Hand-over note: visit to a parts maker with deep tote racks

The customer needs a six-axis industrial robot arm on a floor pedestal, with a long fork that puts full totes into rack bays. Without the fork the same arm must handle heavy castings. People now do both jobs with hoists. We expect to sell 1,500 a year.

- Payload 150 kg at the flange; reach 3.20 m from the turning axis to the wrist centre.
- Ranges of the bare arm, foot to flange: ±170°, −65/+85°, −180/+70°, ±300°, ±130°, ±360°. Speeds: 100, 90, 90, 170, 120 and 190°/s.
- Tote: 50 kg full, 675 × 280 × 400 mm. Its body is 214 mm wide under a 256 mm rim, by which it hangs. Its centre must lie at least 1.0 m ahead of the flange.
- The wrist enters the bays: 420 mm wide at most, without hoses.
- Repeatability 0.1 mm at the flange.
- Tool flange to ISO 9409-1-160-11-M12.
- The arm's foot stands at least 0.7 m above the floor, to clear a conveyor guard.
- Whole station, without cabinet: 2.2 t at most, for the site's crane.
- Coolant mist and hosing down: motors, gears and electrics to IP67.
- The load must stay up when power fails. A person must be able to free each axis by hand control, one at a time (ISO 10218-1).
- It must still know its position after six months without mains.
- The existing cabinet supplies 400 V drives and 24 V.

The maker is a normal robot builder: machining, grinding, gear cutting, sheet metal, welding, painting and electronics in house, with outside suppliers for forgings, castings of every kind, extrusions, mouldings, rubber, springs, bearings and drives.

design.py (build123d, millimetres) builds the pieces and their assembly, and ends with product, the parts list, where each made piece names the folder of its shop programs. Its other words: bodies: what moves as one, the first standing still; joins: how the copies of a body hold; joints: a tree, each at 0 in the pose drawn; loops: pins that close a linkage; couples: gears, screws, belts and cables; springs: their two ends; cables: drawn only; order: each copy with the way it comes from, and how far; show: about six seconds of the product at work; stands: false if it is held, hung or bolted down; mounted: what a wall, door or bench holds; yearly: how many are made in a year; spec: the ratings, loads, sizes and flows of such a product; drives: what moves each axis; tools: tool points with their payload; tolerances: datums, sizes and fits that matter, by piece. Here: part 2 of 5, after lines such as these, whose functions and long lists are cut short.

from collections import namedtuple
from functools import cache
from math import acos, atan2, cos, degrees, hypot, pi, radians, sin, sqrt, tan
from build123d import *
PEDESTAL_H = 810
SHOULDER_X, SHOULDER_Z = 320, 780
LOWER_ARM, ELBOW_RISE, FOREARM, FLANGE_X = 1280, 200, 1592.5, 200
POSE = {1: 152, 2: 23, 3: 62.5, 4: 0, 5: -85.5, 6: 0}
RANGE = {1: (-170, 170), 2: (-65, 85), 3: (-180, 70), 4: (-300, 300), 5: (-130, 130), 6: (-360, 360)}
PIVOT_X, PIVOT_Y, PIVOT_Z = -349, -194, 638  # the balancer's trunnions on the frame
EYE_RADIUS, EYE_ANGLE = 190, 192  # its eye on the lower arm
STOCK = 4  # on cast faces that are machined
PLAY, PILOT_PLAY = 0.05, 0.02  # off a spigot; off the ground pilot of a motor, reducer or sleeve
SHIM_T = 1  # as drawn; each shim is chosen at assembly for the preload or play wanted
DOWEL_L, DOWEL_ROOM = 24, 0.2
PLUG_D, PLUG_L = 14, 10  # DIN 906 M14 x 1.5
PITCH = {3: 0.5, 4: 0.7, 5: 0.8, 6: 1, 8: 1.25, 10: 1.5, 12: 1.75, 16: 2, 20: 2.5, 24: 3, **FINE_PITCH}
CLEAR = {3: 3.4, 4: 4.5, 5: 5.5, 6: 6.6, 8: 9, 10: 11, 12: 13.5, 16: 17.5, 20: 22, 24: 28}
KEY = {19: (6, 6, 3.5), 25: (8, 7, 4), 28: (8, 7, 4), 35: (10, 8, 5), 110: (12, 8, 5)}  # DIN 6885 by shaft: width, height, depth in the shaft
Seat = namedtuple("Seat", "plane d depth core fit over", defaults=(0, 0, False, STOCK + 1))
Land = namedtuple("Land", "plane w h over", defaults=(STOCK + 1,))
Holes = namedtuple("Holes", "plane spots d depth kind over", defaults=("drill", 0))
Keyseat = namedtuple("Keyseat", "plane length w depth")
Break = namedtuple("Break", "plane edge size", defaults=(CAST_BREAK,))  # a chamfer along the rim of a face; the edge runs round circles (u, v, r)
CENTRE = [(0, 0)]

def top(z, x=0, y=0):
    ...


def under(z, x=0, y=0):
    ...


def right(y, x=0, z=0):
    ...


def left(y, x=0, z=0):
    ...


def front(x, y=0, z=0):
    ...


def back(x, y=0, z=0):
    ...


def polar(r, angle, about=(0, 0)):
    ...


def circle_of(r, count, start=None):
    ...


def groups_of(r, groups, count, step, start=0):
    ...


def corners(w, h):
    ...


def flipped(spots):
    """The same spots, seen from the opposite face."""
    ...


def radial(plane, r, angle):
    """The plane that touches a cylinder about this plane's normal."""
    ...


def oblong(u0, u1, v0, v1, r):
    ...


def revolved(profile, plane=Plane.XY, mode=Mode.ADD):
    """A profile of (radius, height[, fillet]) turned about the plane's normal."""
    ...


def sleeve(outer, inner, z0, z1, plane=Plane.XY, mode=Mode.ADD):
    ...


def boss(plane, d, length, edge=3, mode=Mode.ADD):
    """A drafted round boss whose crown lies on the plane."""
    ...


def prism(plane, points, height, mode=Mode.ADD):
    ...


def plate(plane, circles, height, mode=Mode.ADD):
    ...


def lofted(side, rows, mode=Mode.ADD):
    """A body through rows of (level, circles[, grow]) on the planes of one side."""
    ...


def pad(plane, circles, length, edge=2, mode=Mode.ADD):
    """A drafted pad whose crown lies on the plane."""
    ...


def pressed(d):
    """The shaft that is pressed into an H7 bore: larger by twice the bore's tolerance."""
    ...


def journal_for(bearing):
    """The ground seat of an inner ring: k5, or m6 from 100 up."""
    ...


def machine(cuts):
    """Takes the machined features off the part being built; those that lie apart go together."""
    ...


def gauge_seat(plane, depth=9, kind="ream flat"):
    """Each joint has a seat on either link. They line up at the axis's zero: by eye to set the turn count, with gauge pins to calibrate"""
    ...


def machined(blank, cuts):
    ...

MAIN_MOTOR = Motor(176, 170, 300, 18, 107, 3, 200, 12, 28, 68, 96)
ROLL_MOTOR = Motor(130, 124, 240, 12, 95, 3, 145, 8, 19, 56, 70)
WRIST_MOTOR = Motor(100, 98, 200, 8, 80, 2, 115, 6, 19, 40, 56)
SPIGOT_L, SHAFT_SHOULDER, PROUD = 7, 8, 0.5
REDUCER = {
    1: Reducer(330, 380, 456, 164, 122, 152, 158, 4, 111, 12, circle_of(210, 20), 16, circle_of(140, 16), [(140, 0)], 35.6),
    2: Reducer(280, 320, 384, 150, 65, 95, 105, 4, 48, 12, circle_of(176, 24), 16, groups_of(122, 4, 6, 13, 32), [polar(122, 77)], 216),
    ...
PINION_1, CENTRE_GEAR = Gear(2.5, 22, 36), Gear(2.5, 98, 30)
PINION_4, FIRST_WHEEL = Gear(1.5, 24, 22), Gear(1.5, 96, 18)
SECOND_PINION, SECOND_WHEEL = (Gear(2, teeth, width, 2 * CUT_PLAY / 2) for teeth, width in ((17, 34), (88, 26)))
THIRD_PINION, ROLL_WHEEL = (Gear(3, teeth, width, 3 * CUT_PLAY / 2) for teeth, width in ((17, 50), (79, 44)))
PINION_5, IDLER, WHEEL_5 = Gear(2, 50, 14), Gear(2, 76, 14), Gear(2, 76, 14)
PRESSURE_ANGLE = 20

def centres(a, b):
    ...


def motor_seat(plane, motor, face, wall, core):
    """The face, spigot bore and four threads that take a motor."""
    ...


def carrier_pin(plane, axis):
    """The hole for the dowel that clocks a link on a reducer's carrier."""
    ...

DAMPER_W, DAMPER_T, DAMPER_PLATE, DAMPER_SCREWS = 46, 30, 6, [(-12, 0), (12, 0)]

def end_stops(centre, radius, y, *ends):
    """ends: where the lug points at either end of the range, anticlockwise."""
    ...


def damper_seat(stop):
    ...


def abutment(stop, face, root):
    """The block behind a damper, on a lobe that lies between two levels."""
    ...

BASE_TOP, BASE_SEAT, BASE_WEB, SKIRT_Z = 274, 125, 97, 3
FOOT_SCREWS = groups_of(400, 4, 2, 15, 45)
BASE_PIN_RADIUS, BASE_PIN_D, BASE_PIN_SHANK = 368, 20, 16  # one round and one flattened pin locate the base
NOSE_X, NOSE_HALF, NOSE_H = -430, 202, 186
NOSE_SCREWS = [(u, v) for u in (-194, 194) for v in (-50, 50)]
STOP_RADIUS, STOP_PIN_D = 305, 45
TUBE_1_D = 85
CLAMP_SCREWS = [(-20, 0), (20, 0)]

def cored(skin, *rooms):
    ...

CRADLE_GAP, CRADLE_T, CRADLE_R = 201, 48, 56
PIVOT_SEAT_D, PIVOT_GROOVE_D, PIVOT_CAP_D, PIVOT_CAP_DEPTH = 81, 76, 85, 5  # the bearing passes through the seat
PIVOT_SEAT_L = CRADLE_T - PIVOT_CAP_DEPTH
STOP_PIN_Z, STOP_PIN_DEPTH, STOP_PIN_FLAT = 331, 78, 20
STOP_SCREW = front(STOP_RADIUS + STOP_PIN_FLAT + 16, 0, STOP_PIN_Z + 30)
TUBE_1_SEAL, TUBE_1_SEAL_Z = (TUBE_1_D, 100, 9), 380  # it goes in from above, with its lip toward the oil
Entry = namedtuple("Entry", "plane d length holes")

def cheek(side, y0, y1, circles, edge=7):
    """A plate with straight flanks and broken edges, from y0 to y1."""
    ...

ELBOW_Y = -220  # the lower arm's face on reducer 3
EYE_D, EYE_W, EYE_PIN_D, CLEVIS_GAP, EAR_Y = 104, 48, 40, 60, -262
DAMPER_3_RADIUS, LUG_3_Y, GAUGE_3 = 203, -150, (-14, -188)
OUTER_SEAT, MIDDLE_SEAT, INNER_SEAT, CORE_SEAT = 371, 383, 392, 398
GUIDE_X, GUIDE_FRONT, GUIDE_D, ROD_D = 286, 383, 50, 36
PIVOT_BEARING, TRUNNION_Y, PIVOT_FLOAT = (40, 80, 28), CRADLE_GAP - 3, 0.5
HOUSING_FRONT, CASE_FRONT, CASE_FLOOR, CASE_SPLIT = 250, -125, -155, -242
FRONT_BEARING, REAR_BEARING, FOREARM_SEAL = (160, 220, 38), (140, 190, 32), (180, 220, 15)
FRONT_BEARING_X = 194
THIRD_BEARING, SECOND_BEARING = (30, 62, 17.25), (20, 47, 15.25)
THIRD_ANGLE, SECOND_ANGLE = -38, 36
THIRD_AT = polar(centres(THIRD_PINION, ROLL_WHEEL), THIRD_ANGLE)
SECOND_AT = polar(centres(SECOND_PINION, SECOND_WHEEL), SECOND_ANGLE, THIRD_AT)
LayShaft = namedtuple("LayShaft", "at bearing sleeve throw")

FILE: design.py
LAY_SHAFTS = {"Second": LayShaft(SECOND_AT, SECOND_BEARING, 56, SECOND_ANGLE + 90), "Third": LayShaft(THIRD_AT, THIRD_BEARING, 72, THIRD_ANGLE + 90)}
SLEEVE_THROW, SLEEVE_FLOOR, SLEEVE_RIM, SLEEVE_RIM_T, INDEX_HOLES, INDEX_PIN = 0.15, 2, 8, 3, 24, (3, 10)
MOTOR_4_AT = polar(centres(PINION_4, FIRST_WHEEL), 90, SECOND_AT)
GEAR_CASE = [(0, -30, 152), (*THIRD_AT, 120), (*SECOND_AT, 104), (*MOTOR_4_AT, 98), (0, 10, 152)]
CASE_WALL, CASE_FEED = 22, 5  # behind its rim the wall is thickened inward by this much, to feed the rim
CASE_SCREWS = [(-141, 5), polar(141, 135, (0, 10)), polar(141, 85, (0, 10)), (110, 150), polar(87, 50, MOTOR_4_AT), polar(93, -5, SECOND_AT), polar(109, -45, THIRD_AT), polar(109, -95, THIRD_AT),
               polar(141, 255, (0, -30)), polar(141, 215, (0, -30))]
CASE_DOWELS = [polar(141, 160, (0, 10)), polar(93, -32, SECOND_AT)]
DRUM_Y, DRUM_3_R, MOTOR_3_Y = ELBOW_Y + REDUCER[3].f1, 168, 124
DRUM_FACE, MOTOR_3_SEAT = right(DRUM_Y, 0, -ELBOW_RISE), left(MOTOR_3_Y, 0, -ELBOW_RISE)
MOTOR_4_TURN = 90 + degrees(atan2(MOTOR_4_AT[1], MOTOR_4_AT[0]))
MOTOR_4_SEAT = Plane((CASE_FRONT, *MOTOR_4_AT), (0, *polar(1, MOTOR_4_TURN)), (1, 0, 0))
STOPS_3 = end_stops((0, -ELBOW_RISE), DAMPER_3_RADIUS, LUG_3_Y - 17, RANGE[3][0] - 90, RANGE[3][1] - 90)
HOUSING_EYE, HOUSING_EYE_Y, HOUSING_EYE_T = (-60, -ELBOW_RISE - 176), -96, 24
HOUSING_GAUGE = (GAUGE_3[0], GAUGE_3[1] - ELBOW_RISE)
HOUSING_NOSE_R, MOTOR_3_BOSS_R = 132, 116
HOUSING_TUBE = [(0, -140), (117, -140), (117, 160, 20), (HOUSING_NOSE_R, 184, 10), (HOUSING_NOSE_R, HOUSING_FRONT + STOCK, 4), (0, HOUSING_FRONT + STOCK)]
HOUSING_ROOM = [(0, -200), (88, -200), (88, -108, 4), (103, -95, 8), (103, 165, 8), (100, 180), (100, HOUSING_FRONT + 60), (0, HOUSING_FRONT + 60)]
CASE_REST = left(SECOND_AT[0] + 106, -194, SECOND_AT[1])  # the casting lies on this pad in its fixture
SADDLE = top(138, 65, -20)  # the pad for user equipment
JUNCTION_SCREWS, ELBOW_BRACKET_SCREWS = [(-158, -20), (38, -20)], [(150, -42), (150, 2)]


def sleeve_plane(side, x, shaft):
    """Across a sleeve's seat, with its first axis toward the shaft's middle."""
    return Plane((x, *polar(-SLEEVE_THROW, shaft.throw, shaft.at)), (0, *polar(1, shaft.throw)), side(x).z_dir)


def index_holes(shaft):
    return circle_of((shaft.sleeve + SLEEVE_RIM) / 2, INDEX_HOLES, 0)


def sleeve_seat(plane, shaft, shim=0):
    rim = plane.offset(-SLEEVE_RIM_T - 1)
    return [Seat(plane, shaft.sleeve + 2 * SLEEVE_RIM + 1, SLEEVE_RIM_T + 1), Seat(rim, shaft.sleeve, shaft.bearing[2] + SLEEVE_FLOOR + shim - SLEEVE_RIM_T - 1, 0, True, 1),
            Holes(rim, index_holes(shaft)[:1], INDEX_PIN[0], 7, "ream")]


ARM_HOUSING_CUTS = [
    Land(back(CASE_SPLIT, 75, -8), 480, 430), Holes(back(CASE_SPLIT), flipped(CASE_SCREWS), 8, 18, "tap"), Holes(back(CASE_SPLIT), flipped(CASE_DOWELS), 8, 13, "ream"),
    Seat(back(CASE_FLOOR), 216, core=170), Seat(back(CASE_FLOOR), REAR_BEARING[1], REAR_BEARING[2], 170, True),
    *[cut for shaft in LAY_SHAFTS.values() for cut in (Seat(back(CASE_FLOOR, *shaft.at), shaft.sleeve + 34), *sleeve_seat(sleeve_plane(back, CASE_FLOOR, shaft), shaft))],
    Seat(front(HOUSING_FRONT), 274, core=190), Seat(front(HOUSING_FRONT), FRONT_BEARING[1], HOUSING_FRONT - FRONT_BEARING_X, 190, True),
    *motor_seat(MOTOR_4_SEAT, ROLL_MOTOR, 120, 24, 80), Holes(MOTOR_4_SEAT.offset(STOCK), circle_of(ROLL_MOTOR.circle / 2, 4), 25, STOCK, "flat"),
    Seat(DRUM_FACE, 2 * DRUM_3_R + 8, core=250), Seat(DRUM_FACE, REDUCER[3].body, 57, 250, True), Holes(DRUM_FACE, REDUCER[3].case_spots, 12, 23, "tap"),
    *motor_seat(MOTOR_3_SEAT, MAIN_MOTOR, 240, 24, 96), Break(MOTOR_3_SEAT, [(0, 0, MOTOR_3_BOSS_R)]), Break(front(HOUSING_FRONT), [(0, 0, HOUSING_NOSE_R)]),
]
OIL_PORTS_3 = [front(88, 30, -ELBOW_RISE), under(-ELBOW_RISE - 88, 0, 30)]
ARM_HOUSING_JIG = [
    Holes(SADDLE, JUNCTION_SCREWS + ELBOW_BRACKET_SCREWS, 8, 15, "tap"), *[Holes(port, CENTRE, PLUG_D, 22, "tap through") for port in OIL_PORTS_3],
    *[Holes(damper_seat(stop), DAMPER_SCREWS, 6, 13, "tap") for stop in STOPS_3], Holes(right(HOUSING_EYE_Y), [HOUSING_EYE], 20, HOUSING_EYE_T + 1),
    gauge_seat(right(HOUSING_EYE_Y, *HOUSING_GAUGE), HOUSING_EYE_T + 1, "ream through"), gauge_seat(left(HOUSING_NOSE_R, HOUSING_FRONT - 12)),
]


@cache
def arm_housing_skin():
    with BuildPart() as skin:
        lofted(front, [(CASE_SPLIT - STOCK, GEAR_CASE), (CASE_SPLIT + 24, GEAR_CASE, -1), (CASE_SPLIT + 34, GEAR_CASE, -9), (CASE_FRONT - 16, GEAR_CASE, -11), (CASE_FRONT - 8, GEAR_CASE, -19)])
        revolved(HOUSING_TUBE, front(0))
        pad(MOTOR_4_SEAT.offset(-1.5), oblong(-68, 68, -68, 68, 27), 16)
        boss(MOTOR_4_SEAT.offset(STOCK), 116, 8, 1)
        for spot in circle_of(ROLL_MOTOR.circle / 2, 4):
            boss(Plane(MOTOR_4_SEAT.location * Pos(*spot, STOCK)), 22, 8, 1)
        for shaft in LAY_SHAFTS.values():
            boss(front(CASE_FRONT - 2, *shaft.at), shaft.sleeve + 18, 12)
        revolved([(0, DRUM_Y - STOCK), (DRUM_3_R, DRUM_Y - STOCK, 3), (DRUM_3_R + 1, -104, 8), (151, -92, 8), (149, -68, 14), (84, -40, 20), (80, 82, 12), (MOTOR_3_BOSS_R, 95, 4),
                  (MOTOR_3_BOSS_R, MOTOR_3_Y + STOCK), (0, MOTOR_3_Y + STOCK)], left(0, 0, -ELBOW_RISE))
        cheek(right, -70, -48, [(-110, -90, 30), (-60, -230, 40), (90, -250, 40), (205, -100, 24)], 4)  # web under the tube
        for stop in STOPS_3:
            abutment(stop, DRUM_Y - STOCK + 1, -100)
        for port in OIL_PORTS_3:
            boss(port, 30, 14, 2)
        pad(CASE_REST, oblong(-44, 44, -30, 30, 8), 22)
        pad(SADDLE, oblong(-176, 172, -62, 62, 14), 80)
        cheek(right, HOUSING_EYE_Y, HOUSING_EYE_Y + HOUSING_EYE_T, [(*HOUSING_EYE, 26), (*HOUSING_GAUGE, 13), (20, -ELBOW_RISE - 120, 30), (-80, -ELBOW_RISE - 100, 30)], 4)  # lifting lug
    return skin.part


@cache
def arm_housing_rooms():
    with BuildPart() as gear_room:
        rows = ((CASE_SPLIT - 50, 0), (CASE_SPLIT + 24, 0), (CASE_SPLIT + 34, CASE_FEED), (CASE_FLOOR - 3, CASE_FEED), (CASE_FLOOR + 2, CASE_FEED + 5))
        lofted(front, [(x, GEAR_CASE, -CASE_WALL - inward) for x, inward in rows])
        for at, d in (((0, 0), 210), *((shaft.at, shaft.sleeve + 28) for shaft in LAY_SHAFTS.values())):
            boss(back(CASE_FLOOR - STOCK, *at), d, 20, mode=Mode.SUBTRACT)
        revolved(HOUSING_ROOM, front(0))
        boss(MOTOR_4_SEAT.offset(20), ROLL_MOTOR.spigot - 12, 50)
        boss(left(-68, 0, -ELBOW_RISE), 296, 60, 12, Mode.SUBTRACT)
    with BuildPart() as reducer_room:
        revolved([(0, DRUM_Y - 50), (132, DRUM_Y - 50), (132, -80, 3), (116, -78, 10), (70, -50, 20), (66, 98, 8), (50, 104), (50, MOTOR_3_Y + 40), (0, MOTOR_3_Y + 40)], left(0, 0, -ELBOW_RISE))
    return gear_room.part, reducer_room.part


def make_arm_housing():
    return machined(cored(arm_housing_skin(), *arm_housing_rooms()), ARM_HOUSING_CUTS + ARM_HOUSING_JIG)


GEAR_COVER_T, GEAR_COVER_RIM = 34, 16
TUBE_4_D = 70
TUBE_4_SEAL = (TUBE_4_D, 90, 10)
GEAR_COVER_PLUGS = [(20, 105), (30, -130)]
GEAR_COVER_BACK = CASE_SPLIT - GEAR_COVER_T
# The harness is sealed and held here, and twists from here to its clamp in the wrist
FOREARM_ENTRY = Entry(back(GEAR_COVER_BACK - 24), TUBE_4_SEAL[1], 14, ((10, 0, 18), (-10, 0, 12)))
GEAR_COVER_CUTS = [
    Land(front(CASE_SPLIT, 75, -8), 480, 430), Holes(front(CASE_SPLIT), CASE_SCREWS, CLEAR[8], GEAR_COVER_RIM + 3),
    Holes(front(CASE_SPLIT), CASE_DOWELS[:1], 8.2, GEAR_COVER_RIM + 3), Holes(front(CASE_SPLIT), CASE_DOWELS[1:], 8, GEAR_COVER_RIM + 3, "ream through"),
    *[cut for shaft in LAY_SHAFTS.values() for cut in sleeve_seat(sleeve_plane(front, CASE_SPLIT, shaft), shaft, SHIM_T)],
    Seat(FOREARM_ENTRY.plane, FOREARM_ENTRY.d, GEAR_COVER_BACK + TUBE_4_SEAL[2] - FOREARM_ENTRY.plane.origin.X, 54, True, 1), Seat(back(GEAR_COVER_BACK + TUBE_4_SEAL[2]), TUBE_4_D + 4, 14, 34, over=1),
    Holes(back(CASE_SPLIT - GEAR_COVER_RIM), flipped(CASE_SCREWS), 15, 1, "flat"), Holes(back(GEAR_COVER_BACK), flipped(GEAR_COVER_PLUGS), PLUG_D, 24, "tap through"),
]


@cache
def gear_cover_skin():
    with BuildPart() as skin:
        lofted(front, [(CASE_SPLIT + STOCK, GEAR_CASE), (CASE_SPLIT - GEAR_COVER_RIM + 2, GEAR_CASE, -0.7), (CASE_SPLIT - GEAR_COVER_RIM, GEAR_CASE, -2.5)])
        lofted(front, [(CASE_SPLIT - 10, GEAR_CASE, -18), (GEAR_COVER_BACK + 12, GEAR_CASE, -25), (GEAR_COVER_BACK + 9, GEAR_CASE, -31)])
        lofted(front, [(CASE_SPLIT + STOCK + 1, GEAR_CASE, -CASE_WALL), (CASE_SPLIT - 10, GEAR_CASE, -30), (CASE_SPLIT - 15, GEAR_CASE, -38)], Mode.SUBTRACT)
        for shaft in LAY_SHAFTS.values():
            boss(front(CASE_SPLIT + STOCK, *shaft.at), shaft.sleeve + 28, 22)
            boss(back(GEAR_COVER_BACK + 5, *shaft.at), shaft.sleeve + 16, 8)
        boss(FOREARM_ENTRY.plane, 112, 38)
        revolved([(0, -50), (31, -50), (32, -30), (40, -30), (41.5, 1), (0, 1)], FOREARM_ENTRY.plane, Mode.SUBTRACT)
        for spot in GEAR_COVER_PLUGS:
            boss(back(GEAR_COVER_BACK, *spot), 34, 14)
    return skin.part


def make_gear_cover():
    return machined(gear_cover_skin(), GEAR_COVER_CUTS)


# ---------------------------------------------------------------- forearm shaft and extension, along z
ROLL_SPIGOT, ROLL_WEB = 9, 25  # the roll wheel's seat on the shaft's end, and what its screws clamp
SHAFT_END, COLLAR_X, WRIST_X = CASE_FLOOR - SHIM_T - ROLL_SPIGOT, 666, 1028
SHAFT_R, EXTENSION_R, COLLAR_R, SPIGOT_D, SPIGOT_H, COLLAR_T = 97, 91, 121, 176, 5, 24
COLLAR_SCREWS, COLLAR_DOWEL = circle_of(107, 12), [(107, 0)]
ROLL_WHEEL_SCREWS = groups_of(56, 2, 6, 20, THIRD_ANGLE)  # the second wheel reaches over the gap between the groups
SHOULDER_4 = FRONT_BEARING_X + FRONT_BEARING[2]
SHAFT_SKIN = [(0, SHAFT_END - 3), (74, SHAFT_END - 3), (74, 170, 10), (83, 184), (83, SHOULDER_4 - 3), (93, SHOULDER_4 - 3), (93, 254), (SHAFT_R, 258, 3), (SHAFT_R, 616, 12), (COLLAR_R, 630, 3), (COLLAR_R, COLLAR_X + 3), (0, COLLAR_X + 3)]
# The cable way through the shaft
SHAFT_ROOM = [(0, SHAFT_END - 60), (42, SHAFT_END - 60), (42, -128, 10), (58, -105, 10), (60, 190, 20), (68, 240, 20), (85, 280, 20), (85, 600, 20), (80, 625, 20), (80, COLLAR_X + 60), (0, COLLAR_X + 60)]
OVAL_X, OVAL = 398, [(0, -45, 46), (0, 45, 46)]
OVAL_WINDOW, OVAL_SCREWS = [(0, -36, 32), (0, 36, 32)], [(0, -80), (-13, 78), (13, 78)]
OVAL_FACES = [Plane((0, s * (SHAFT_R + 1), OVAL_X), (-s, 0, 0), (0, s, 0)) for s in (-1, 1)]
DRESS_FOOT = Plane((-SHAFT_R - 6, 0, 575), (0, 1, 0), (-1, 0, 0))
DRESS_SCREWS = [(-14, 0), (14, 0)]
# The ground seats of both bearings and the seal: diameter, from, to
SHAFT_SEATS = [(journal_for(REAR_BEARING), SHAFT_END + 1, -118), (journal_for(FRONT_BEARING), 186, SHOULDER_4), (FOREARM_SEAL[0], SHOULDER_4 + 2, 253)]
REAR_SEAT, FRONT_SEAT, SEAL_LAND = ([(d / 2, z0), (d / 2, z1)] for d, z0, z1 in SHAFT_SEATS)
SHAFT_TURNED = [(REAR_BEARING[0] / 2 - 1, SHAFT_END), *REAR_SEAT, (78, -106), (78, 150), (78, 178), *FRONT_SEAT, (FOREARM_SEAL[0] / 2 - 1, SHOULDER_4), *SEAL_LAND, (SHAFT_R + 2, 262)]
SHAFT_CUTS = [
    Seat(top(COLLAR_X), 2 * COLLAR_R + 10, core=170, over=4), Seat(top(COLLAR_X), SPIGOT_D, SPIGOT_H + 1, 150, True), Break(top(COLLAR_X), [(0, 0, COLLAR_R)]),
    Holes(top(COLLAR_X), COLLAR_SCREWS, 12, 24, "tap"), Holes(top(COLLAR_X), COLLAR_DOWEL, 8, 13, "ream"),
    Holes(under(SHAFT_END), flipped(ROLL_WHEEL_SCREWS), 10, 23, "tap"),
    *[cut for face in OVAL_FACES for cut in (Land(face, 110, 200), Holes(face, OVAL_SCREWS, 6, 16, "tap through"))],
]
SHAFT_JIG = [Holes(DRESS_FOOT, DRESS_SCREWS, 8, 21, "tap through"), gauge_seat(left(SHAFT_R, 0, HOUSING_FRONT + 18)), Holes(radial(top(COLLAR_X - 22), COLLAR_R, -90), CENTRE, 6, 10, "tap")]


@cache
def forearm_shaft_skin():
    with BuildPart() as skin:
        revolved(SHAFT_SKIN)
        for face in OVAL_FACES:
            pad(face.offset(3), [(u, v, r + 3) for u, v, r in OVAL], 26)
        boss(right(-SHAFT_R - 0.8, 0, OVAL_X + 135), 26, 8, 1)
        pad(DRESS_FOOT, oblong(-28, 28, -17, 17, 8), 18)
    return skin.part


@cache
def forearm_shaft_room():
    with BuildPart() as room:
        revolved(SHAFT_ROOM)
        plate(right(140, 0, OVAL_X), OVAL_WINDOW, 280)
    return room.part


def forearm_shaft_blank():
    """The casting with its bearing seats turned."""
    with BuildPart() as part:
        add(cored(forearm_shaft_skin(), forearm_shaft_room()))
        revolved([(0, SHAFT_END), *SHAFT_TURNED, (COLLAR_R, SHAFT_TURNED[-1][1]), (COLLAR_R, SHAFT_END - STOCK), (0, SHAFT_END - STOCK)], mode=Mode.SUBTRACT)
    return part.part


def make_forearm_shaft():
    return machined(forearm_shaft_blank(), SHAFT_CUTS + SHAFT_JIG)


EXTENSION_L = WRIST_X - COLLAR_X
EXTENSION_BORE, EXTENSION_MOUTH, SPIGOT_PLAY = 158, 154, 0.14  # the wall thickens toward the collars, which feed it
COLLAR_BACK_D, COLLAR_BACK_W = 194, 4  # the collars' backs are turned for the screws' heads, and masked against paint
EXTENSION_END = [(0, -SPIGOT_H), (SPIGOT_D / 2 + 3, -SPIGOT_H), (SPIGOT_D / 2 + 4, -3), (COLLAR_R, -3), (COLLAR_R, COLLAR_T + 3, 2), (EXTENSION_R, COLLAR_T + 3, 5)]
EXTENSION_CUTS = [cut for face in (under(0), top(EXTENSION_L)) for cut in (
    Seat(face, 2 * COLLAR_R + 10, core=SPIGOT_D - SPIGOT_PLAY, over=SPIGOT_H + 1), Holes(face, COLLAR_SCREWS, CLEAR[12], COLLAR_T + 1), Holes(face, COLLAR_DOWEL, 8.2, 14),
    Break(face, [(0, 0, COLLAR_R)]))]


@cache
def arm_extension_skin():
    with BuildPart() as skin:
        revolved(EXTENSION_END + [(p[0], EXTENSION_L - p[1], *p[2:]) for p in EXTENSION_END[::-1]])
    return skin.part


@cache
def arm_extension_room():
    with BuildPart() as room:
        half = [(0, -60), (EXTENSION_MOUTH / 2, -60), (EXTENSION_MOUTH / 2, COLLAR_T)]
        revolved([*half, (EXTENSION_BORE / 2, EXTENSION_L / 2), *[(r, EXTENSION_L - z) for r, z in half[::-1]]])
    return room.part


def arm_extension_blank():
    """The casting with the backs of its collars turned."""
    with BuildPart() as part:
        add(cored(arm_extension_skin(), arm_extension_room()))
        for face in (top(COLLAR_T), under(EXTENSION_L - COLLAR_T)):
            sleeve(2 * COLLAR_R + 2, COLLAR_BACK_D, 0, COLLAR_BACK_W, face, Mode.SUBTRACT)
            machine([Break(face, [(0, 0, COLLAR_R)])])
    return part.part


def make_arm_extension():
    return machined(arm_extension_blank(), EXTENSION_CUTS)


# ---------------------------------------------------------------- wrist housing and covers, about the wrist centre
WRIST_REAR = WRIST_X - FOREARM
FORK_GAP, CHEEK_Y, COVER_H, COVER_WALL = 103, 130, 48, 5
TILT_Y = -76  # the tilt housing's face on reducer 5
IDLER_X = -centres(WHEEL_5, IDLER)
MOTOR_5_X = IDLER_X - centres(IDLER, PINION_5)
CHEEK = [(-6, 0, 142), (-376, 0, 101)]
WRIST_WAIST = [(-6, 0, 146), (-352, 0, 127)]
WRIST_ROWS = [(CHEEK_Y + STOCK, CHEEK), (CHEEK_Y - 14, CHEEK, 1), (70, WRIST_WAIST, -2)]
THROAT = [(200, -170), (200, 170), (-300, 170), (-222, 84, 30), (-166, 36, 40), (-166, -36, 40), (-222, -84, 30), (-300, -170)]
WRIST_ROOM = [(-226, 0, 44), (-300, 50, 56), (-400, 40, 52), (-400, -40, 52), (-300, -50, 56)]  # round motor 5
COVER_CROWN = [(-6, 0, 80), (-376, 0, 50)]
COVER_SCREWS = [*[polar(131, a, CHEEK[0]) for a in (-84, -56, -28, 0, 28, 56, 84)], *[polar(90, a, CHEEK[1]) for a in (100, 132, 164, 196, 228, 260)],
                *[(x, s * (131 + (x + 6) * 41 / 368)) for x in (-70, -150, -230, -310) for s in (-1, 1)]]
MOTOR_PLATE_D, MOTOR_PLATE_T, MOTOR_PLATE_SCREWS = 176, 12, circle_of(79, 4, 45)
SUPPORT_BEARING, SUPPORT_SEAL, SUPPORT_SEAL_Y = (90, 125, 18), (90, 110, 12), 99  # the seal's lip faces the open fork
SUPPORT_FLOOR = CHEEK_Y - SUPPORT_BEARING[2] - 0.5  # this bearing floats
WRIST_DRESS_FOOT = Plane((WRIST_REAR + 42, 0, COLLAR_R + 3), (0, 1, 0), (0, 0, 1))
REDUCER_5_FLANGE = right(TILT_Y - REDUCER[5].f0)
# The motor flange of axis 6 meets a damper in the throat, one degree past either end of axis 5's range.
WRIST_DAMPER_T, WRIST_DAMPER_REACH, WRIST_DAMPER_SCREWS, STOP_5 = 15, 139, [(-32, 0), (32, 0)], RANGE[5][1] + 1
MOTOR_FLANGE_R = REDUCER[6].flange / 2 + 1
WRIST_DAMPER_SEATS = [radial(right(0, *polar(WRIST_DAMPER_REACH, s * STOP_5)), -MOTOR_FLANGE_R - WRIST_DAMPER_T, s * (STOP_5 - 90)) for s in (-1, 1)]
WRIST_CLAMP, WRIST_CLAMP_GRIP = Plane((WRIST_REAR + 48, 76, 0), (0, 0, 1), (0, -1, 0)), 37  # inside the neck
GAUGE_5_ANGLE = 70
WRIST_CUTS = [
    *[cut for face in (right(-CHEEK_Y), left(CHEEK_Y)) for cut in (Land(face.shift_origin((-170, face.origin.Y, 0)), 630, 300), Holes(face, COVER_SCREWS, 6, 12, "tap"))],
    Seat(right(-CHEEK_Y), REDUCER[5].flange + 3, CHEEK_Y + TILT_Y - REDUCER[5].f0, 170), Seat(REDUCER_5_FLANGE, REDUCER[5].body, 21, 170, True),
    Holes(REDUCER_5_FLANGE, REDUCER[5].case_spots, 8, 10, "tap"),
    Seat(right(-CHEEK_Y, MOTOR_5_X), MOTOR_PLATE_D, MOTOR_PLATE_T, 130, True), Holes(right(MOTOR_PLATE_T - CHEEK_Y, MOTOR_5_X), MOTOR_PLATE_SCREWS, 6, 10, "tap"),
    Holes(right(-CHEEK_Y), [(IDLER_X, 0)], 20, CHEEK_Y - FORK_GAP + 1, "ream through"),
    Seat(left(CHEEK_Y), SUPPORT_BEARING[1], CHEEK_Y - SUPPORT_FLOOR, 94, True), Seat(left(SUPPORT_FLOOR), SUPPORT_SEAL[1], SUPPORT_FLOOR - SUPPORT_SEAL_Y, 94, True, 1),
    *[Holes(left(COLLAR_R, WRIST_CLAMP.origin.X), [spot[::-1] for spot in CLAMP_SCREWS], *hole) for hole in ((12, COLLAR_R - WRIST_CLAMP.origin.Y - WRIST_CLAMP_GRIP, "flat"), (CLEAR[6], 47))],
    Seat(back(WRIST_REAR), 2 * COLLAR_R + 10, core=140), Seat(back(WRIST_REAR), SPIGOT_D, SPIGOT_H + 1, 140, True), Break(back(WRIST_REAR), [(0, 0, COLLAR_R)]),
    Holes(back(WRIST_REAR), COLLAR_SCREWS, 12, 24, "tap"), Holes(back(WRIST_REAR), [(0, COLLAR_DOWEL[0][0])], 8, 13, "ream"),
]
WRIST_JIG = [
    Holes(WRIST_DRESS_FOOT, DRESS_SCREWS, 8, 15, "tap"), *[Holes(seat, WRIST_DAMPER_SCREWS, 6, 13, "tap") for seat in WRIST_DAMPER_SEATS],
    gauge_seat(radial(right(14 - CHEEK_Y), 141, GAUGE_5_ANGLE)), Holes(right(-COLLAR_R, WRIST_REAR + 14), CENTRE, 6, 10, "tap"),
]


@cache
def wrist_housing_skin():
    with BuildPart() as skin:
        lofted(right, [*WRIST_ROWS, (0, WRIST_WAIST), *[(-row[0], *row[1:]) for row in WRIST_ROWS[::-1]]])
        revolved([(0, WRIST_REAR - STOCK), (COLLAR_R, WRIST_REAR - STOCK), (COLLAR_R, -480, 60), (COLLAR_R - 3, -380), (0, -380)], front(0))
        pad(WRIST_DRESS_FOOT, oblong(-28, 28, -17, 17, 8), 18)
    return skin.part

@cache
def wrist_housing_rooms():
    with BuildPart() as gap:
        prism(right(FORK_GAP), THROAT, 2 * FORK_GAP)
        sleeve(REDUCER[5].body - 2 * STOCK, 0, 0, 170, right(0))
        boss(right(SUPPORT_SEAL_Y - 5), SUPPORT_SEAL[1] + 20, 14, mode=Mode.SUBTRACT)
        sleeve(SUPPORT_SEAL[1] - 2 * STOCK - 2, 0, 0, 170, left(0))
        for seat in WRIST_DAMPER_SEATS:
            pad(seat, oblong(-46, 46, -19, 19, 6), 30, mode=Mode.SUBTRACT)
    with BuildPart() as motor_room:
        lofted(right, [(-102, WRIST_ROOM, -14), (-66, WRIST_ROOM), (66, WRIST_ROOM), (108, WRIST_ROOM, -14)])
        sleeve(138, 0, -170, 170, right(0, MOTOR_5_X))
        plate(left(60), [(-400, 0, 40), (-320, 0, 46)], 110)  # cable window
        revolved([(0, WRIST_REAR - 60), (78, WRIST_REAR - 60), (78, WRIST_REAR + 30, 10), (100, WRIST_REAR + 56, 14), (100, -420, 20), (80, -390), (0, -390)], front(0))
        pad(WRIST_CLAMP, oblong(-33, 33, -24, 24, 6), 30, mode=Mode.SUBTRACT)
    return gap.part, motor_room.part


def make_wrist_housing():
    return machined(cored(wrist_housing_skin(), *wrist_housing_rooms()), WRIST_CUTS + WRIST_JIG)


COVER_SEAT = 7  # under the screws' heads
OIL_PORTS_5, OIL_PORT_5_L = [top(COVER_H + 4, MOTOR_5_X + 30), top(COVER_H - 6, -44, -100)], 14
WRIST_COVER_JIG = [Holes(port, CENTRE, PLUG_D, OIL_PORT_5_L + 6, "tap through") for port in OIL_PORTS_5]
COVER_GATE = under(COVER_H - COVER_WALL, -170)
WRIST_COVER_CUTS = [Land(under(0, COVER_GATE.origin.X), 630, 300, 2), Seat(COVER_GATE, 38, over=COVER_H - COVER_WALL), Holes(under(0), flipped(COVER_SCREWS), 7, COVER_SEAT + 1)]


@cache
def wrist_cover_skin():
    with BuildPart() as notch:
        revolved([(0, -2), (2.3, -2), (2.5, COVER_SEAT), (7, COVER_SEAT, 1), (8.5, COVER_H), (0, COVER_H)])
    with BuildPart() as skin:
        lofted(top, [(-1, CHEEK), (10, CHEEK, -0.5), (16, CHEEK, -5), (COVER_H - 3, COVER_CROWN, 7), (COVER_H, COVER_CROWN, -3)])
        revolved([(0, COVER_H - 4), (73, COVER_H - 4), (71, COVER_H + 4, 2), (64, COVER_H + 4, 2), (62, COVER_H + 1), (0, COVER_H + 1)], top(0, -4))
        for port in OIL_PORTS_5:
            boss(port, 28, 20, 1)
        with Locations(*COVER_SCREWS):
            add(notch.part, mode=Mode.SUBTRACT)
    return skin.part


@cache
def wrist_cover_room():
    with BuildPart() as post:
        revolved([(0, -3), (9, -3), (10.5, COVER_SEAT), (12.5, COVER_H), (0, COVER_H)])
    with BuildPart() as room:
        lofted(top, [(-2, CHEEK, -5), (11.5, CHEEK, -6.5), (COVER_H - COVER_WALL, COVER_CROWN, 0)])
        with Locations(*COVER_SCREWS):
            add(post.part, mode=Mode.SUBTRACT)
        for port in OIL_PORTS_5:
            revolved([(0, -OIL_PORT_5_L), (11.5, -OIL_PORT_5_L, 1), (12.5, 0), (0, 0)], port, Mode.SUBTRACT)
            revolved([(0, -OIL_PORT_5_L - 6), (5.9, -OIL_PORT_5_L - 6), (5.2, 0), (0, 0)], port)
    return room.part


@cache
def make_wrist_cover():
    return machined(cored(wrist_cover_skin(), wrist_cover_room()), WRIST_COVER_CUTS + WRIST_COVER_JIG)


# ---------------------------------------------------------------- tilt housing
TILT_FRONT, TILT_REAR, TILT_SIDE, TILT_HOLLOW = 96, -125, 80, 54  # motor 6 lies in the hollow
TILT_TRUNK = [(-50, -50, 14), (0, -52, 14), (50, -50, 14), (62, 0, 14), (50, 50, 14), (0, 52, 14), (-50, 50, 14)]
TILT_ROOM = oblong(-TILT_HOLLOW, TILT_HOLLOW, -TILT_HOLLOW, TILT_HOLLOW, 21)
LEAD_WAY = (60, 0, 8)  # from the support shaft to the motor's socket, which lies just under the cover
SUPPORT_SCREWS, SUPPORT_BORE = circle_of(34, 6), 44
TILT_LID_SCREWS, TILT_DOWELS = corners(108, 108), [(0, -77), (0, 77)]
TILT_STOCK = 6  # the side bosses are cast level with the nose, so that the casting lies flat on the mill
TILT_CUTS = [
    Seat(front(TILT_FRONT), 186, core=100), Holes(front(TILT_FRONT), REDUCER[6].case_spots, 8, 18, "tap"), Holes(front(TILT_FRONT), TILT_DOWELS, 8, 13, "ream"),
    Seat(right(-TILT_SIDE), REDUCER[5].carrier, TILT_SIDE + TILT_Y, 0, True, TILT_STOCK + 1), Seat(right(-TILT_SIDE - TILT_STOCK), 2 * TILT_FRONT + 20, TILT_STOCK, 126, over=1),
    Holes(right(TILT_Y), REDUCER[5].out_spots, 10, 15, "tap"), carrier_pin(right(TILT_Y), 5),
    Seat(left(TILT_SIDE), 130, core=36, over=TILT_STOCK + 1), Seat(left(TILT_SIDE), SUPPORT_BEARING[0], 4, 36, True), Holes(left(TILT_SIDE - 4), SUPPORT_SCREWS, 8, 15, "tap"),
    Land(back(TILT_REAR), 164, 150), Holes(back(TILT_REAR), TILT_LID_SCREWS, 6, 13, "tap"),
]
TILT_JIG = [gauge_seat(radial(right(TILT_Y + 10), 82.5, GAUGE_5_ANGLE))]


@cache
def tilt_housing_skin():
    with BuildPart() as skin:
        lofted(front, [(TILT_REAR - STOCK, TILT_TRUNK), (70, TILT_TRUNK, 3)])
        revolved([(0, 42), (70, 42), (86, 68, 8), (86, TILT_FRONT + STOCK), (0, TILT_FRONT + STOCK)], front(0))
        revolved([(0, -TILT_SIDE - TILT_STOCK), (82, -TILT_SIDE - TILT_STOCK), (83, -48, 8), (60, -30), (0, -30)], left(0))
        boss(left(TILT_SIDE + TILT_STOCK), 112, 32)
    return skin.part


@cache
def tilt_housing_room():
    with BuildPart() as room:
        plate(front(TILT_REAR - 50), TILT_ROOM, TILT_FRONT - TILT_REAR + 100)
        plate(front(TILT_REAR - 50), [(0, *LEAD_WAY[1:]), LEAD_WAY], 50 - TILT_REAR)
        sleeve(SUPPORT_BORE, 0, 0, TILT_SIDE + 40, left(0))
    return room.part


def make_tilt_housing():
    return machined(cored(tilt_housing_skin(), tilt_housing_room()), TILT_CUTS + TILT_JIG)


# ---------------------------------------------------------------- rod eye, along x with its neck toward -x
EYE_BEARING, EYE_SEAL, EYE_NECK, ROD_THREAD, EYE_THREAD_L = (EYE_PIN_D, 80, 23), (50, 68, 8), 98, 30, 42
ROD_EYE_CUTS = [
    Seat(top(EYE_W / 2), EYE_BEARING[1], (EYE_W + EYE_BEARING[2]) / 2, 54, True, 1), Seat(under(-EYE_W / 2), EYE_SEAL[1], 13, 50, True, 1),
    Seat(back(-EYE_NECK), 56, over=3), Holes(back(-EYE_NECK), CENTRE, ROD_THREAD, EYE_THREAD_L, "tap"),
]
# Grease goes in to the groove of the bearing's outer ring, and comes out beside a seal
GREASE_PORTS = [radial(top(z), EYE_D / 2, angle) for z, angle in ((0, 120), (-13, 240))]
GREASE_PLUG = (6, 8)
ROD_EYE_JIG = [Holes(port, CENTRE, GREASE_PLUG[0], 19, "tap through") for port in GREASE_PORTS]


@cache
def rod_eye_skin():
    with BuildPart() as skin:
        revolved([(31, -EYE_W / 2), (EYE_D / 2 - 1, -EYE_W / 2, 3), (EYE_D / 2, 0), (EYE_D / 2 - 1, EYE_W / 2, 3), (31, EYE_W / 2), (30, 0)])
        revolved([(0, -EYE_NECK - 2.8), (21, -EYE_NECK - 2), (22.5, -44), (0, -44)], front(0))
    return skin.part


def make_rod_eye():
    return machined(rod_eye_skin(), ROD_EYE_CUTS + ROD_EYE_JIG)


# ---------------------------------------------------------------- turned pieces, along z from 0
# outside and bore: steps of (diameter, length); threads: (diameter, from the tip, to the shoulder); grooves in the bore and necks outside: (diameter, from, to); cuts: what the mill adds
Turned = namedtuple("Turned", "outside bore cuts threads grooves necks", defaults=((), (), (), (), ()))
EDGE = 0.6


def stepped(steps, inside=False):
    """The profile of these steps, with a chamfer on each outer corner."""
    way, z, points = -1 if inside else 1, 0, []
    for k, (d, length) in enumerate(steps):
        r = d / 2
        low = k == 0 or way * (d - steps[k - 1][0]) > 3 * EDGE
        high = k == len(steps) - 1 or way * (d - steps[k + 1][0]) > 3 * EDGE
        points += [(r - way * EDGE, z), (r, z + EDGE)] if low else [(r, z)]
        z += length
        points += [(r, z - EDGE), (r - way * EDGE, z)] if high else [(r, z)]
    return points


def length_of(piece):
    return sum(length for _, length in piece.outside)


def relief(thread):
    """The groove in which a thread ends: diameter, from, to."""
    d, tip, shoulder = thread
    return d - 1.5 * PITCH[d], *sorted((shoulder, shoulder + 2 * PITCH[d] * (1 if tip > shoulder else -1)))


def turned_blank(piece):
    with BuildPart() as part:
        revolved(stepped(piece.outside) + (stepped(piece.bore, True)[::-1] if piece.bore else [(0, length_of(piece)), (0, 0)]))
        for thread in piece.threads:
            sleeve(thread[0] + 1, *relief(thread), mode=Mode.SUBTRACT)
        for d, z0, z1 in piece.grooves:
            sleeve(d, 0, z0, z1, mode=Mode.SUBTRACT)
        for neck in piece.necks:
            sleeve(2 * neck[0], *neck, mode=Mode.SUBTRACT)
    return part.part


def turned(piece):
    return machined(turned_blank(piece), piece.cuts)


TUBE_1_BORE, TUBE_1_LAND, TUBE_1_TOP = 76, 22, TUBE_1_SEAL_Z + TUBE_1_SEAL[2] + 1
TUBE_1 = Turned([(pressed(TUBE_1_D), BASE_SEAT - BASE_WEB), (TUBE_1_D + 4, TUBE_1_TOP - TUBE_1_LAND - BASE_SEAT), (TUBE_1_D, TUBE_1_LAND)], [(TUBE_1_BORE, TUBE_1_TOP - BASE_WEB)])
TUBE_4 = Turned([(pressed(TUBE_4_D), ROLL_WEB), (TUBE_4_D + 3, 62), (TUBE_4_D, 30)], [(62, 117)])
STOP_PIN = Turned([(STOP_PIN_D - 0.1, STOP_PIN_DEPTH + 104)], cuts=[Land(right(-STOP_PIN_FLAT, 0, STOP_PIN_Z + STOP_PIN_DEPTH - STOP_SCREW.origin.Z), 70, 22)])
FOOT_SPACER = Turned([(86, 15)], [(CLEAR[24], 15)])
PIVOT_REACH = PIVOT_BEARING[2] + CRADLE_GAP - TRUNNION_Y
# It is pressed flush with the floor of the cap's recess. Its fit presses harder than the balancer's 22 kN bears on the seat's edge; the thread takes a puller.
PIVOT_SHAFT = Turned([(journal_for(PIVOT_BEARING), PIVOT_BEARING[2]), (49, CRADLE_GAP - TRUNNION_Y), (PIVOT_SEAT_D + 0.12, PIVOT_SEAT_L)],
                     cuts=[Holes(top(PIVOT_REACH + PIVOT_SEAT_L), CENTRE, 12, 20, "tap")],
                     necks=[(PIVOT_GROOVE_D, *(PIVOT_REACH + PIVOT_SEAT_L / 2 + s * 4.5 for s in (-1, 1)))])
EYE_PIN = Turned([(EYE_PIN_D + 0.02, 126.3), (48, 4)], cuts=[Holes(end, CENTRE, 12, 20, "tap") for end in (top(130.3), under(0))])
EYE_PLAY = 0.4  # of bearing and spacers in the clevis; the seals' lips hold the spacers while the eye goes in
EYE_SPACER_L = (CLEVIS_GAP - EYE_PLAY - EYE_BEARING[2]) / 2
EYE_SPACER = Turned([(EYE_SEAL[0], EYE_SPACER_L)], [(EYE_PIN_D + 0.1, EYE_SPACER_L)])
EYE_COVER = Turned([(pressed(EYE_BEARING[1]), 12.5)], [(EYE_SEAL[1], 12.5)])
# The rod runs in two lined bushes, far apart in one tube, behind a wiper.
GUIDE_BUSH, ROD_WIPER, GUIDE_L, GUIDE_HEAD = (40, ROD_D, 40), (ROD_D, 45, 7), 220, 8
GUIDE_TUBE = Turned([(GUIDE_D - 2, GUIDE_L - GUIDE_HEAD - GUIDE_FRONT + GUIDE_X), (pressed(GUIDE_D), GUIDE_FRONT - GUIDE_X), (60, GUIDE_HEAD)],
                    [GUIDE_BUSH[::2], (ROD_D + 2, GUIDE_L - 2 * GUIDE_BUSH[2] - ROD_WIPER[2]), GUIDE_BUSH[::2], ROD_WIPER[1:]])
ROD_PLAIN, PISTON_L = 494, 40
# The rod's play allows for its chrome, and for the tube closing as it is pressed in.
ROD = Turned([(ROD_THREAD, PISTON_L), (ROD_D - 0.1, ROD_PLAIN), (ROD_THREAD, 38)], threads=[(ROD_THREAD, 0, PISTON_L), (ROD_THREAD, PISTON_L + ROD_PLAIN + 38, PISTON_L + ROD_PLAIN)])
PISTON = Turned([(296, 14), (244, 10), (188, 6), (142, 5), (104, 5)], cuts=[Holes(top(PISTON_L), CENTRE, ROD_THREAD, PISTON_L + 0.5, "tap through"), Holes(under(0), circle_of(75, 2, 0), 10, 12)])
IDLER_BEARING, IDLER_PIN_L = (20, 47, 14), 53.5
IDLER_PIN = Turned([(pressed(20), CHEEK_Y - FORK_GAP - 1), (26, 14), (journal_for(IDLER_BEARING), 13.5)], cuts=[Holes(top(IDLER_PIN_L), CENTRE, 6, 12, "tap")])
MOTOR_PLATE = Turned([(MOTOR_PLATE_D - PLAY, MOTOR_PLATE_T)], [(WRIST_MOTOR.spigot, MOTOR_PLATE_T)], [
    Holes(top(MOTOR_PLATE_T), MOTOR_PLATE_SCREWS, CLEAR[6], MOTOR_PLATE_T + 0.5, "flat"), Holes(top(MOTOR_PLATE_T), circle_of(WRIST_MOTOR.circle / 2, 4), 6, MOTOR_PLATE_T + 0.5, "tap through")])
SUPPORT_L = CHEEK_Y - TILT_SIDE + 10
SUPPORT_SHAFT = Turned([(journal_for(SUPPORT_BEARING), SUPPORT_L - 6), (98, 6)], [(SUPPORT_BORE, SUPPORT_L)], [
    Holes(top(SUPPORT_L), SUPPORT_SCREWS, 15, 3, "flat"), Holes(top(SUPPORT_L), SUPPORT_SCREWS, CLEAR[8], SUPPORT_L + 0.5)])
DISC_T, DISC_PILOT, TOOL_RECESS, TOOL_RECESS_L, DISC_COUNTERBORE = 34, 4, 100, 8, 10.5
DISC_SEAT = FLANGE_X - DISC_T + DISC_PILOT  # the carrier's face of reducer 6
MOTOR_FLANGE_L = DISC_SEAT - REDUCER[6].f1 - TILT_FRONT
OIL_PORT_6 = radial(top(14.5), MOTOR_FLANGE_R, 75)
MOTOR_FLANGE = Turned([(2 * MOTOR_FLANGE_R, MOTOR_FLANGE_L)], [(WRIST_MOTOR.spigot, 8), (REDUCER[6].body, MOTOR_FLANGE_L - 8)], [
    Holes(under(0), REDUCER[6].case_spots, CLEAR[8], MOTOR_FLANGE_L + 0.5, "flat"), Holes(under(0), circle_of(WRIST_MOTOR.circle / 2, 4), 6, 8.5, "tap through"),
    Holes(under(0), TILT_DOWELS[:1], 8, 13, "ream"), Holes(under(0), TILT_DOWELS[1:], 8.2, 14), Holes(OIL_PORT_6, CENTRE, PLUG_D, 16, "tap"),
    gauge_seat(radial(top(MOTOR_FLANGE_L - 10), MOTOR_FLANGE_R, 90))])
# The tool flange is ISO 9409-1-160-11-M12.
TOOL_PIN, *TOOL_SCREWS = circle_of(80, 12, 90)
# Nine M10 screws, sunk under the recess's floor, hold 2,400 N m by friction.
TURNING_DISC = Turned([(200, DISC_T)], [(REDUCER[6].carrier, DISC_PILOT), (40, DISC_T - DISC_PILOT - TOOL_RECESS_L), (TOOL_RECESS, TOOL_RECESS_L)], [
    Holes(top(DISC_T), TOOL_SCREWS, 12, 21, "tap"), Holes(top(DISC_T), [TOOL_PIN], 12, 14, "ream"),
    *[Holes(top(DISC_T - TOOL_RECESS_L), flipped(REDUCER[6].out_spots), *hole) for hole in ((18, DISC_COUNTERBORE, "flat"), (CLEAR[10], 23))],
    carrier_pin(under(DISC_PILOT), 6), gauge_seat(radial(top(10), 100, 90))])
ADAPTER_L, FORK_SCREWS, FORK_DOWELS = 70, circle_of(100, 12), circle_of(100, 2, 0)
TOOL_ADAPTER = Turned([(TOOL_RECESS - PLAY, 6), (184, ADAPTER_L - 18), (218, 18)], [(92, ADAPTER_L + 6)], [
    Holes(top(ADAPTER_L + 6), TOOL_SCREWS, 19, ADAPTER_L - 32, "flat"), Holes(top(ADAPTER_L + 6), TOOL_SCREWS, CLEAR[12], ADAPTER_L + 0.5),
    Holes(top(ADAPTER_L + 6), FORK_SCREWS, CLEAR[8], 18.5), Holes(under(6), flipped([TOOL_PIN]), 12.2, 14), Holes(top(ADAPTER_L + 6), FORK_DOWELS, 8, 12, "ream")])


def eccentric_sleeve(shaft):
    _, outer, w = shaft.bearing
    length = w + SLEEVE_FLOOR
    return Turned([(shaft.sleeve - PILOT_PLAY, length - SLEEVE_RIM_T), (shaft.sleeve + 2 * SLEEVE_RIM, SLEEVE_RIM_T)], [(outer - 8, length)],
                  [Seat(top(length, SLEEVE_THROW), outer, w, outer - 9, True, 1), Holes(top(length), index_holes(shaft), INDEX_PIN[0] + DOWEL_ROOM, SLEEVE_RIM_T + 0.5)])


SLEEVES = {stage: eccentric_sleeve(shaft) for stage, shaft in LAY_SHAFTS.items()}


def make_second_shaft_sleeve():
    return turned(SLEEVES["Second"])


def make_third_shaft_sleeve():
    return turned(SLEEVES["Third"])


def make_cable_tube_1():
    return turned(TUBE_1)


def make_cable_tube_4():
    return turned(TUBE_4)


def make_stop_pin():
    return turned(STOP_PIN)


@cache
def make_foot_spacer():
    return turned(FOOT_SPACER)


def make_pivot_shaft():
    return turned(PIVOT_SHAFT)


def make_eye_pin():
    return turned(EYE_PIN)


def make_eye_spacer():
    return turned(EYE_SPACER)


def make_eye_cover():
    return turned(EYE_COVER)


def make_guide_tube():
    return turned(GUIDE_TUBE)


def make_piston_rod():
    return turned(ROD)


def make_piston():
    return turned(PISTON)


def make_idler_pin():
    return turned(IDLER_PIN)


def make_motor_plate():
    return turned(MOTOR_PLATE)


def make_support_shaft():
    return turned(SUPPORT_SHAFT)


def make_motor_flange():
    return turned(MOTOR_FLANGE)


def make_turning_disc():
    return turned(TURNING_DISC)


def make_tool_adapter():
    return turned(TOOL_ADAPTER)


def balancer_line(lean):
    """The distance from trunnions to eye, and its slope, with the lower arm at this angle."""
    x, z = polar(EYE_RADIUS, EYE_ANGLE - lean, (SHOULDER_X - PIVOT_X, SHOULDER_Z - PIVOT_Z))
    return hypot(x, z), degrees(atan2(z, x))


EYE_X, BALANCER_TILT = balancer_line(POSE[2])
PISTON_X = EYE_X - EYE_NECK - ROD_PLAIN - length_of(PISTON)
# Four nested springs of alternate hand with ground ends, which together pull 19 kN with the arm upright and 43 kN at full stroke, 40 clear of solid
Coil = namedtuple("Coil", "wire outer coils free hand start seat")
SPRINGS = {
    "Outer spring": Coil(30, 308, 6.5, 645, "right", PISTON_X + 14, OUTER_SEAT),
    "Middle spring": Coil(23, 238, 9, 670, "left", PISTON_X + 24, MIDDLE_SEAT),
    "Inner spring": Coil(18, 182, 12.25, 675, "right", PISTON_X + 30, INNER_SEAT),
    "Core spring": Coil(14, 136, 16.5, 660, "left", PISTON_X + 35, CORE_SEAT),
}


@cache
def ring(outer, inner, length):
    with BuildPart() as part:
        sleeve(outer, inner, 0, length)
    return part.part


def coiled(coil):
    return ring(coil.outer, coil.outer - 2 * coil.wire, coil.seat - coil.start)


def make_outer_spring():
    return coiled(SPRINGS["Outer spring"])


def make_middle_spring():
    return coiled(SPRINGS["Middle spring"])


def make_inner_spring():
    return coiled(SPRINGS["Inner spring"])


def make_core_spring():
    return coiled(SPRINGS["Core spring"])


# ---------------------------------------------------------------- gears: a turned blank, where its teeth start, and whether the bore has a keyway
Toothed = namedtuple("Toothed", "gear blank start keyed")


def rim(gear):
    return gear.module * (gear.teeth + 2), gear.width


def plain_gear(gear, bore):
    return Toothed(gear, Turned([rim(gear)], [(bore, gear.width)]), 0, True)


def motor_pinion(gear, m, hub):
    """Its hub reaches the shoulder of the motor's shaft, and it stands proud of the shaft's end, so that the end screw clamps it."""
    length = m.shaft_l - SHAFT_SHOULDER + PROUD
    return Toothed(gear, Turned([rim(gear), (hub, length - gear.width)], [(m.shaft, length)]), 0, True)


def keyseat(shaft, z, length):
    return Keyseat(Plane((shaft / 2, 0, z), (0, 0, 1), (1, 0, 0)), length, KEY[shaft][0], KEY[shaft][2])


def keyway_reach(bore):
    return bore / 2 + KEY[bore][1] - KEY[bore][2] + 0.3


SECOND_KEY, THIRD_KEY = keyseat(25, 32, 20), keyseat(35, 84, 25)
SECOND_JOURNAL, THIRD_JOURNAL = (journal_for(SECOND_BEARING), 14), (journal_for(THIRD_BEARING), 16)
ROLL_WHEEL_HOLES = [spot[::-1] for spot in ROLL_WHEEL_SCREWS]
IDLER_HUB = 6
CIRCLIP_GROOVE = (49.5, IDLER_HUB - 1.85, IDLER_HUB)  # DIN 472 47 x 1.75
GEARS = {
    "Pinion 1": motor_pinion(PINION_1, MAIN_MOTOR, 44),
    "Centre gear": plain_gear(CENTRE_GEAR, 110),
    "Pinion 4": motor_pinion(PINION_4, ROLL_MOTOR, 31),
    "First wheel": Toothed(FIRST_WHEEL, Turned([rim(FIRST_WHEEL), (48, 7)], [(25, 25)]), 0, True),
    "Second pinion shaft": Toothed(SECOND_PINION, Turned([SECOND_JOURNAL, (pressed(25), 31), (28, 20), rim(SECOND_PINION), (25, 2), SECOND_JOURNAL], cuts=[SECOND_KEY]), 65, False),
    "Second wheel": Toothed(SECOND_WHEEL, Turned([(62, 4), rim(SECOND_WHEEL)], [(35, 30)]), 4, True),
    "Third pinion shaft": Toothed(THIRD_PINION, Turned([THIRD_JOURNAL, (37, 3), rim(THIRD_PINION), (pressed(35), 34), THIRD_JOURNAL], cuts=[THIRD_KEY]), 19, False),
    "Roll wheel": Toothed(ROLL_WHEEL, Turned([(156, 5), rim(ROLL_WHEEL)], [(REAR_BEARING[0] + PLAY, ROLL_SPIGOT), (TUBE_4_D, ROLL_WEB), (136, 15)],
                                             [Holes(top(ROLL_SPIGOT + ROLL_WEB), ROLL_WHEEL_HOLES, CLEAR[10], ROLL_WEB + 0.5)]), 5, False),
    "Pinion 5": motor_pinion(PINION_5, WRIST_MOTOR, 36),
    "Idler gear": Toothed(IDLER, Turned([(60, IDLER_HUB), rim(IDLER), (60, 3)], [(IDLER_BEARING[1] - 0.015, IDLER_HUB + IDLER.width), (42, 3)], grooves=[CIRCLIP_GROOVE]), IDLER_HUB, False),
    "Wheel 5": plain_gear(WHEEL_5, 19),
}


def tooth_gaps(gear, plane):
    """The sketch of a ring whose inside is the gear's involute outline."""
    pitch_r = gear.module * gear.teeth / 2
    base_r, root_r, tip_r = pitch_r * cos(radians(PRESSURE_ANGLE)), pitch_r - 1.25 * gear.module, pitch_r + 1.1 * gear.module

    def involute(r):
        angle = acos(min(base_r / r, 1))
        return degrees(tan(angle) - angle)

    def half(r):
        return 90 / gear.teeth - degrees(gear.thinned / 2 / pitch_r) + involute(pitch_r) - involute(r)

    def at(r, angle):
        return plane.from_local_coords(polar(r, angle))

    low_r = max(base_r, root_r)
    flank = (low_r, (2 * low_r + tip_r) / 3, tip_r)
    edges = []
    for k in range(gear.teeth):
        a, b = 360 * k / gear.teeth, 360 * (k + 1) / gear.teeth
        falling, rising = [at(r, a + half(r)) for r in flank[::-1]], [at(r, b - half(r)) for r in flank]
        root = [falling[-1], *([at(root_r, a + half(base_r)), at(root_r, b - half(base_r))] if base_r > root_r else []), rising[0]]
        edges += [Edge.make_line(at(tip_r, a - half(tip_r)), falling[0]), Edge.make_three_point_arc(*falling), *map(Edge.make_line, root, root[1:]), Edge.make_three_point_arc(*rising)]
    return Face(Wire.make_circle(tip_r + 5, plane), [Wire(edges)])


def toothed(name):
    gear, blank, start, keyed = GEARS[name]
    with BuildPart() as part:
        add(turned(blank))
        if keyed:
            bore = blank.bore[0][0]
            prism(top(0, keyway_reach(bore) / 2), corners(keyway_reach(bore), KEY[bore][0]), length_of(blank), Mode.SUBTRACT)
        extrude(tooth_gaps(gear, top(start)), gear.width, dir=(0, 0, 1), mode=Mode.SUBTRACT)
    return part.part


def make_pinion_1():
    return toothed("Pinion 1")


def make_centre_gear():
    return toothed("Centre gear")


def make_pinion_4():
    return toothed("Pinion 4")


def make_first_wheel():
    return toothed("First wheel")


def make_second_pinion_shaft():
    return toothed("Second pinion shaft")


def make_second_wheel():
    return toothed("Second wheel")


def make_third_pinion_shaft():
    return toothed("Third pinion shaft")


def make_roll_wheel():
    return toothed("Roll wheel")


def make_pinion_5():
    return toothed("Pinion 5")


def make_idler_gear():
    return toothed("Idler gear")


def make_wheel_5():
    return toothed("Wheel 5")


# ---------------------------------------------------------------- flat pieces: an edge round circles, holes (u, v, diameter), windows
Flat = namedtuple("Flat", "t edge holes windows cuts", defaults=((), (), ()))


def holes_at(spots, d):
    return [(u, v, d) for u, v in spots]


SHELL_R, SHELL_T, PAD_T = 470, 12, 25
ACCESS_D, ACCESS_Z, ACCESS_ANGLE = 160, 470, -127
ANCHORS = circle_of(535, 6, 25) + [polar(700, 145), polar(830, 132)]
FLOOR_PLATE = Flat(20, [(0, 0, 598), (-430, 668, 80), (-728, 505, 80)], [(0, 0, 860), *holes_at(ANCHORS, 30)])
PEDESTAL_TOP = Flat(25, [(0, 0, SHELL_R - 8)], [(0, 0, 420), *holes_at(FOOT_SCREWS, 40)])
PAD_Z = PEDESTAL_H - length_of(FOOT_SPACER) - PAD_T
SHELL_H = PAD_Z - PEDESTAL_TOP.t - FLOOR_PLATE.t
PAD_X, PAD_SIZE = 390, (100, 230)
PAD_CUTS = [Land(top(PAD_T, PAD_X), PAD_SIZE[0] + 4, PAD_SIZE[1] + 4, 2), Holes(top(PAD_T), groups_of(400, 1, 2, 15), 24, PAD_T + 0.5, "tap through"),
            Holes(top(PAD_T), [(BASE_PIN_RADIUS, 0)], BASE_PIN_SHANK, 17, "ream")]
POWER_SOCKET, SIGNAL_SOCKET = (-75, 0), (90, 0)
POWER_SCREWS, SIGNAL_SCREWS = corners(130, 36), corners(40, 40)
SOCKET_SCREWS = [(at[0] + u, at[1] + v) for at, spots in ((POWER_SOCKET, POWER_SCREWS), (SIGNAL_SOCKET, SIGNAL_SCREWS)) for u, v in spots]
CONNECTOR_PLATE = Flat(6, oblong(-NOSE_HALF, NOSE_HALF, -86, 86, 5), [*holes_at(NOSE_SCREWS, CLEAR[6]), (*SIGNAL_SOCKET, 38)], [oblong(POWER_SOCKET[0] - 56, POWER_SOCKET[0] + 56, -20, 20, 3)],
                       [Holes(top(6), SOCKET_SCREWS, 4, 6.5, "tap through")])
# The two boards, their plugs and the battery
BOARD_T, STANDOFF_D, STANDOFF_L, STANDOFF_THREAD = 1.6, 4.2, 12, 6
MEASUREMENT_BOARD, MEASUREMENT_AT = (124, 68), (-26, 21)
BRAKE_BOARD, BRAKE_AT = (172, 38), (0, -36)
BATTERY_AT, BATTERY_SCREWS = (64, 21), [(0, -29), (0, 29)]
SERVICE_GAP = 150  # each lead has a loop that lets the cover stand this far off with all plugs in
MEASUREMENT_SCREWS, BRAKE_SCREWS = corners(114, 58), [(u, v) for u in (-81, 0, 81) for v in (-14, 14)]
BUTTONS = [(u, 8) for u in (-66, -42, -18, 18, 42, 66)]  # on the brake board, which faces the cover
BRAKE_PLUGS, BRAKE_SUPPLY_PLUG = [(u, -13) for u, _ in BUTTONS], (0, -2)
RESOLVER_PLUGS = [(u, -27) for u in (-7, 16, 39)] + [(u, 27) for u in (39, 16, -7)]
LINK_PLUG, BATTERY_PLUG = (-55, 10.25), (55, -0.25)
STANDOFFS = [(at[0] + u, at[1] + v) for at, spots in ((MEASUREMENT_AT, MEASUREMENT_SCREWS), (BRAKE_AT, BRAKE_SCREWS), (BATTERY_AT, BATTERY_SCREWS)) for u, v in spots]
BUTTON_HOLES = [(u + BRAKE_AT[0], v + BRAKE_AT[1]) for u, v in BUTTONS]
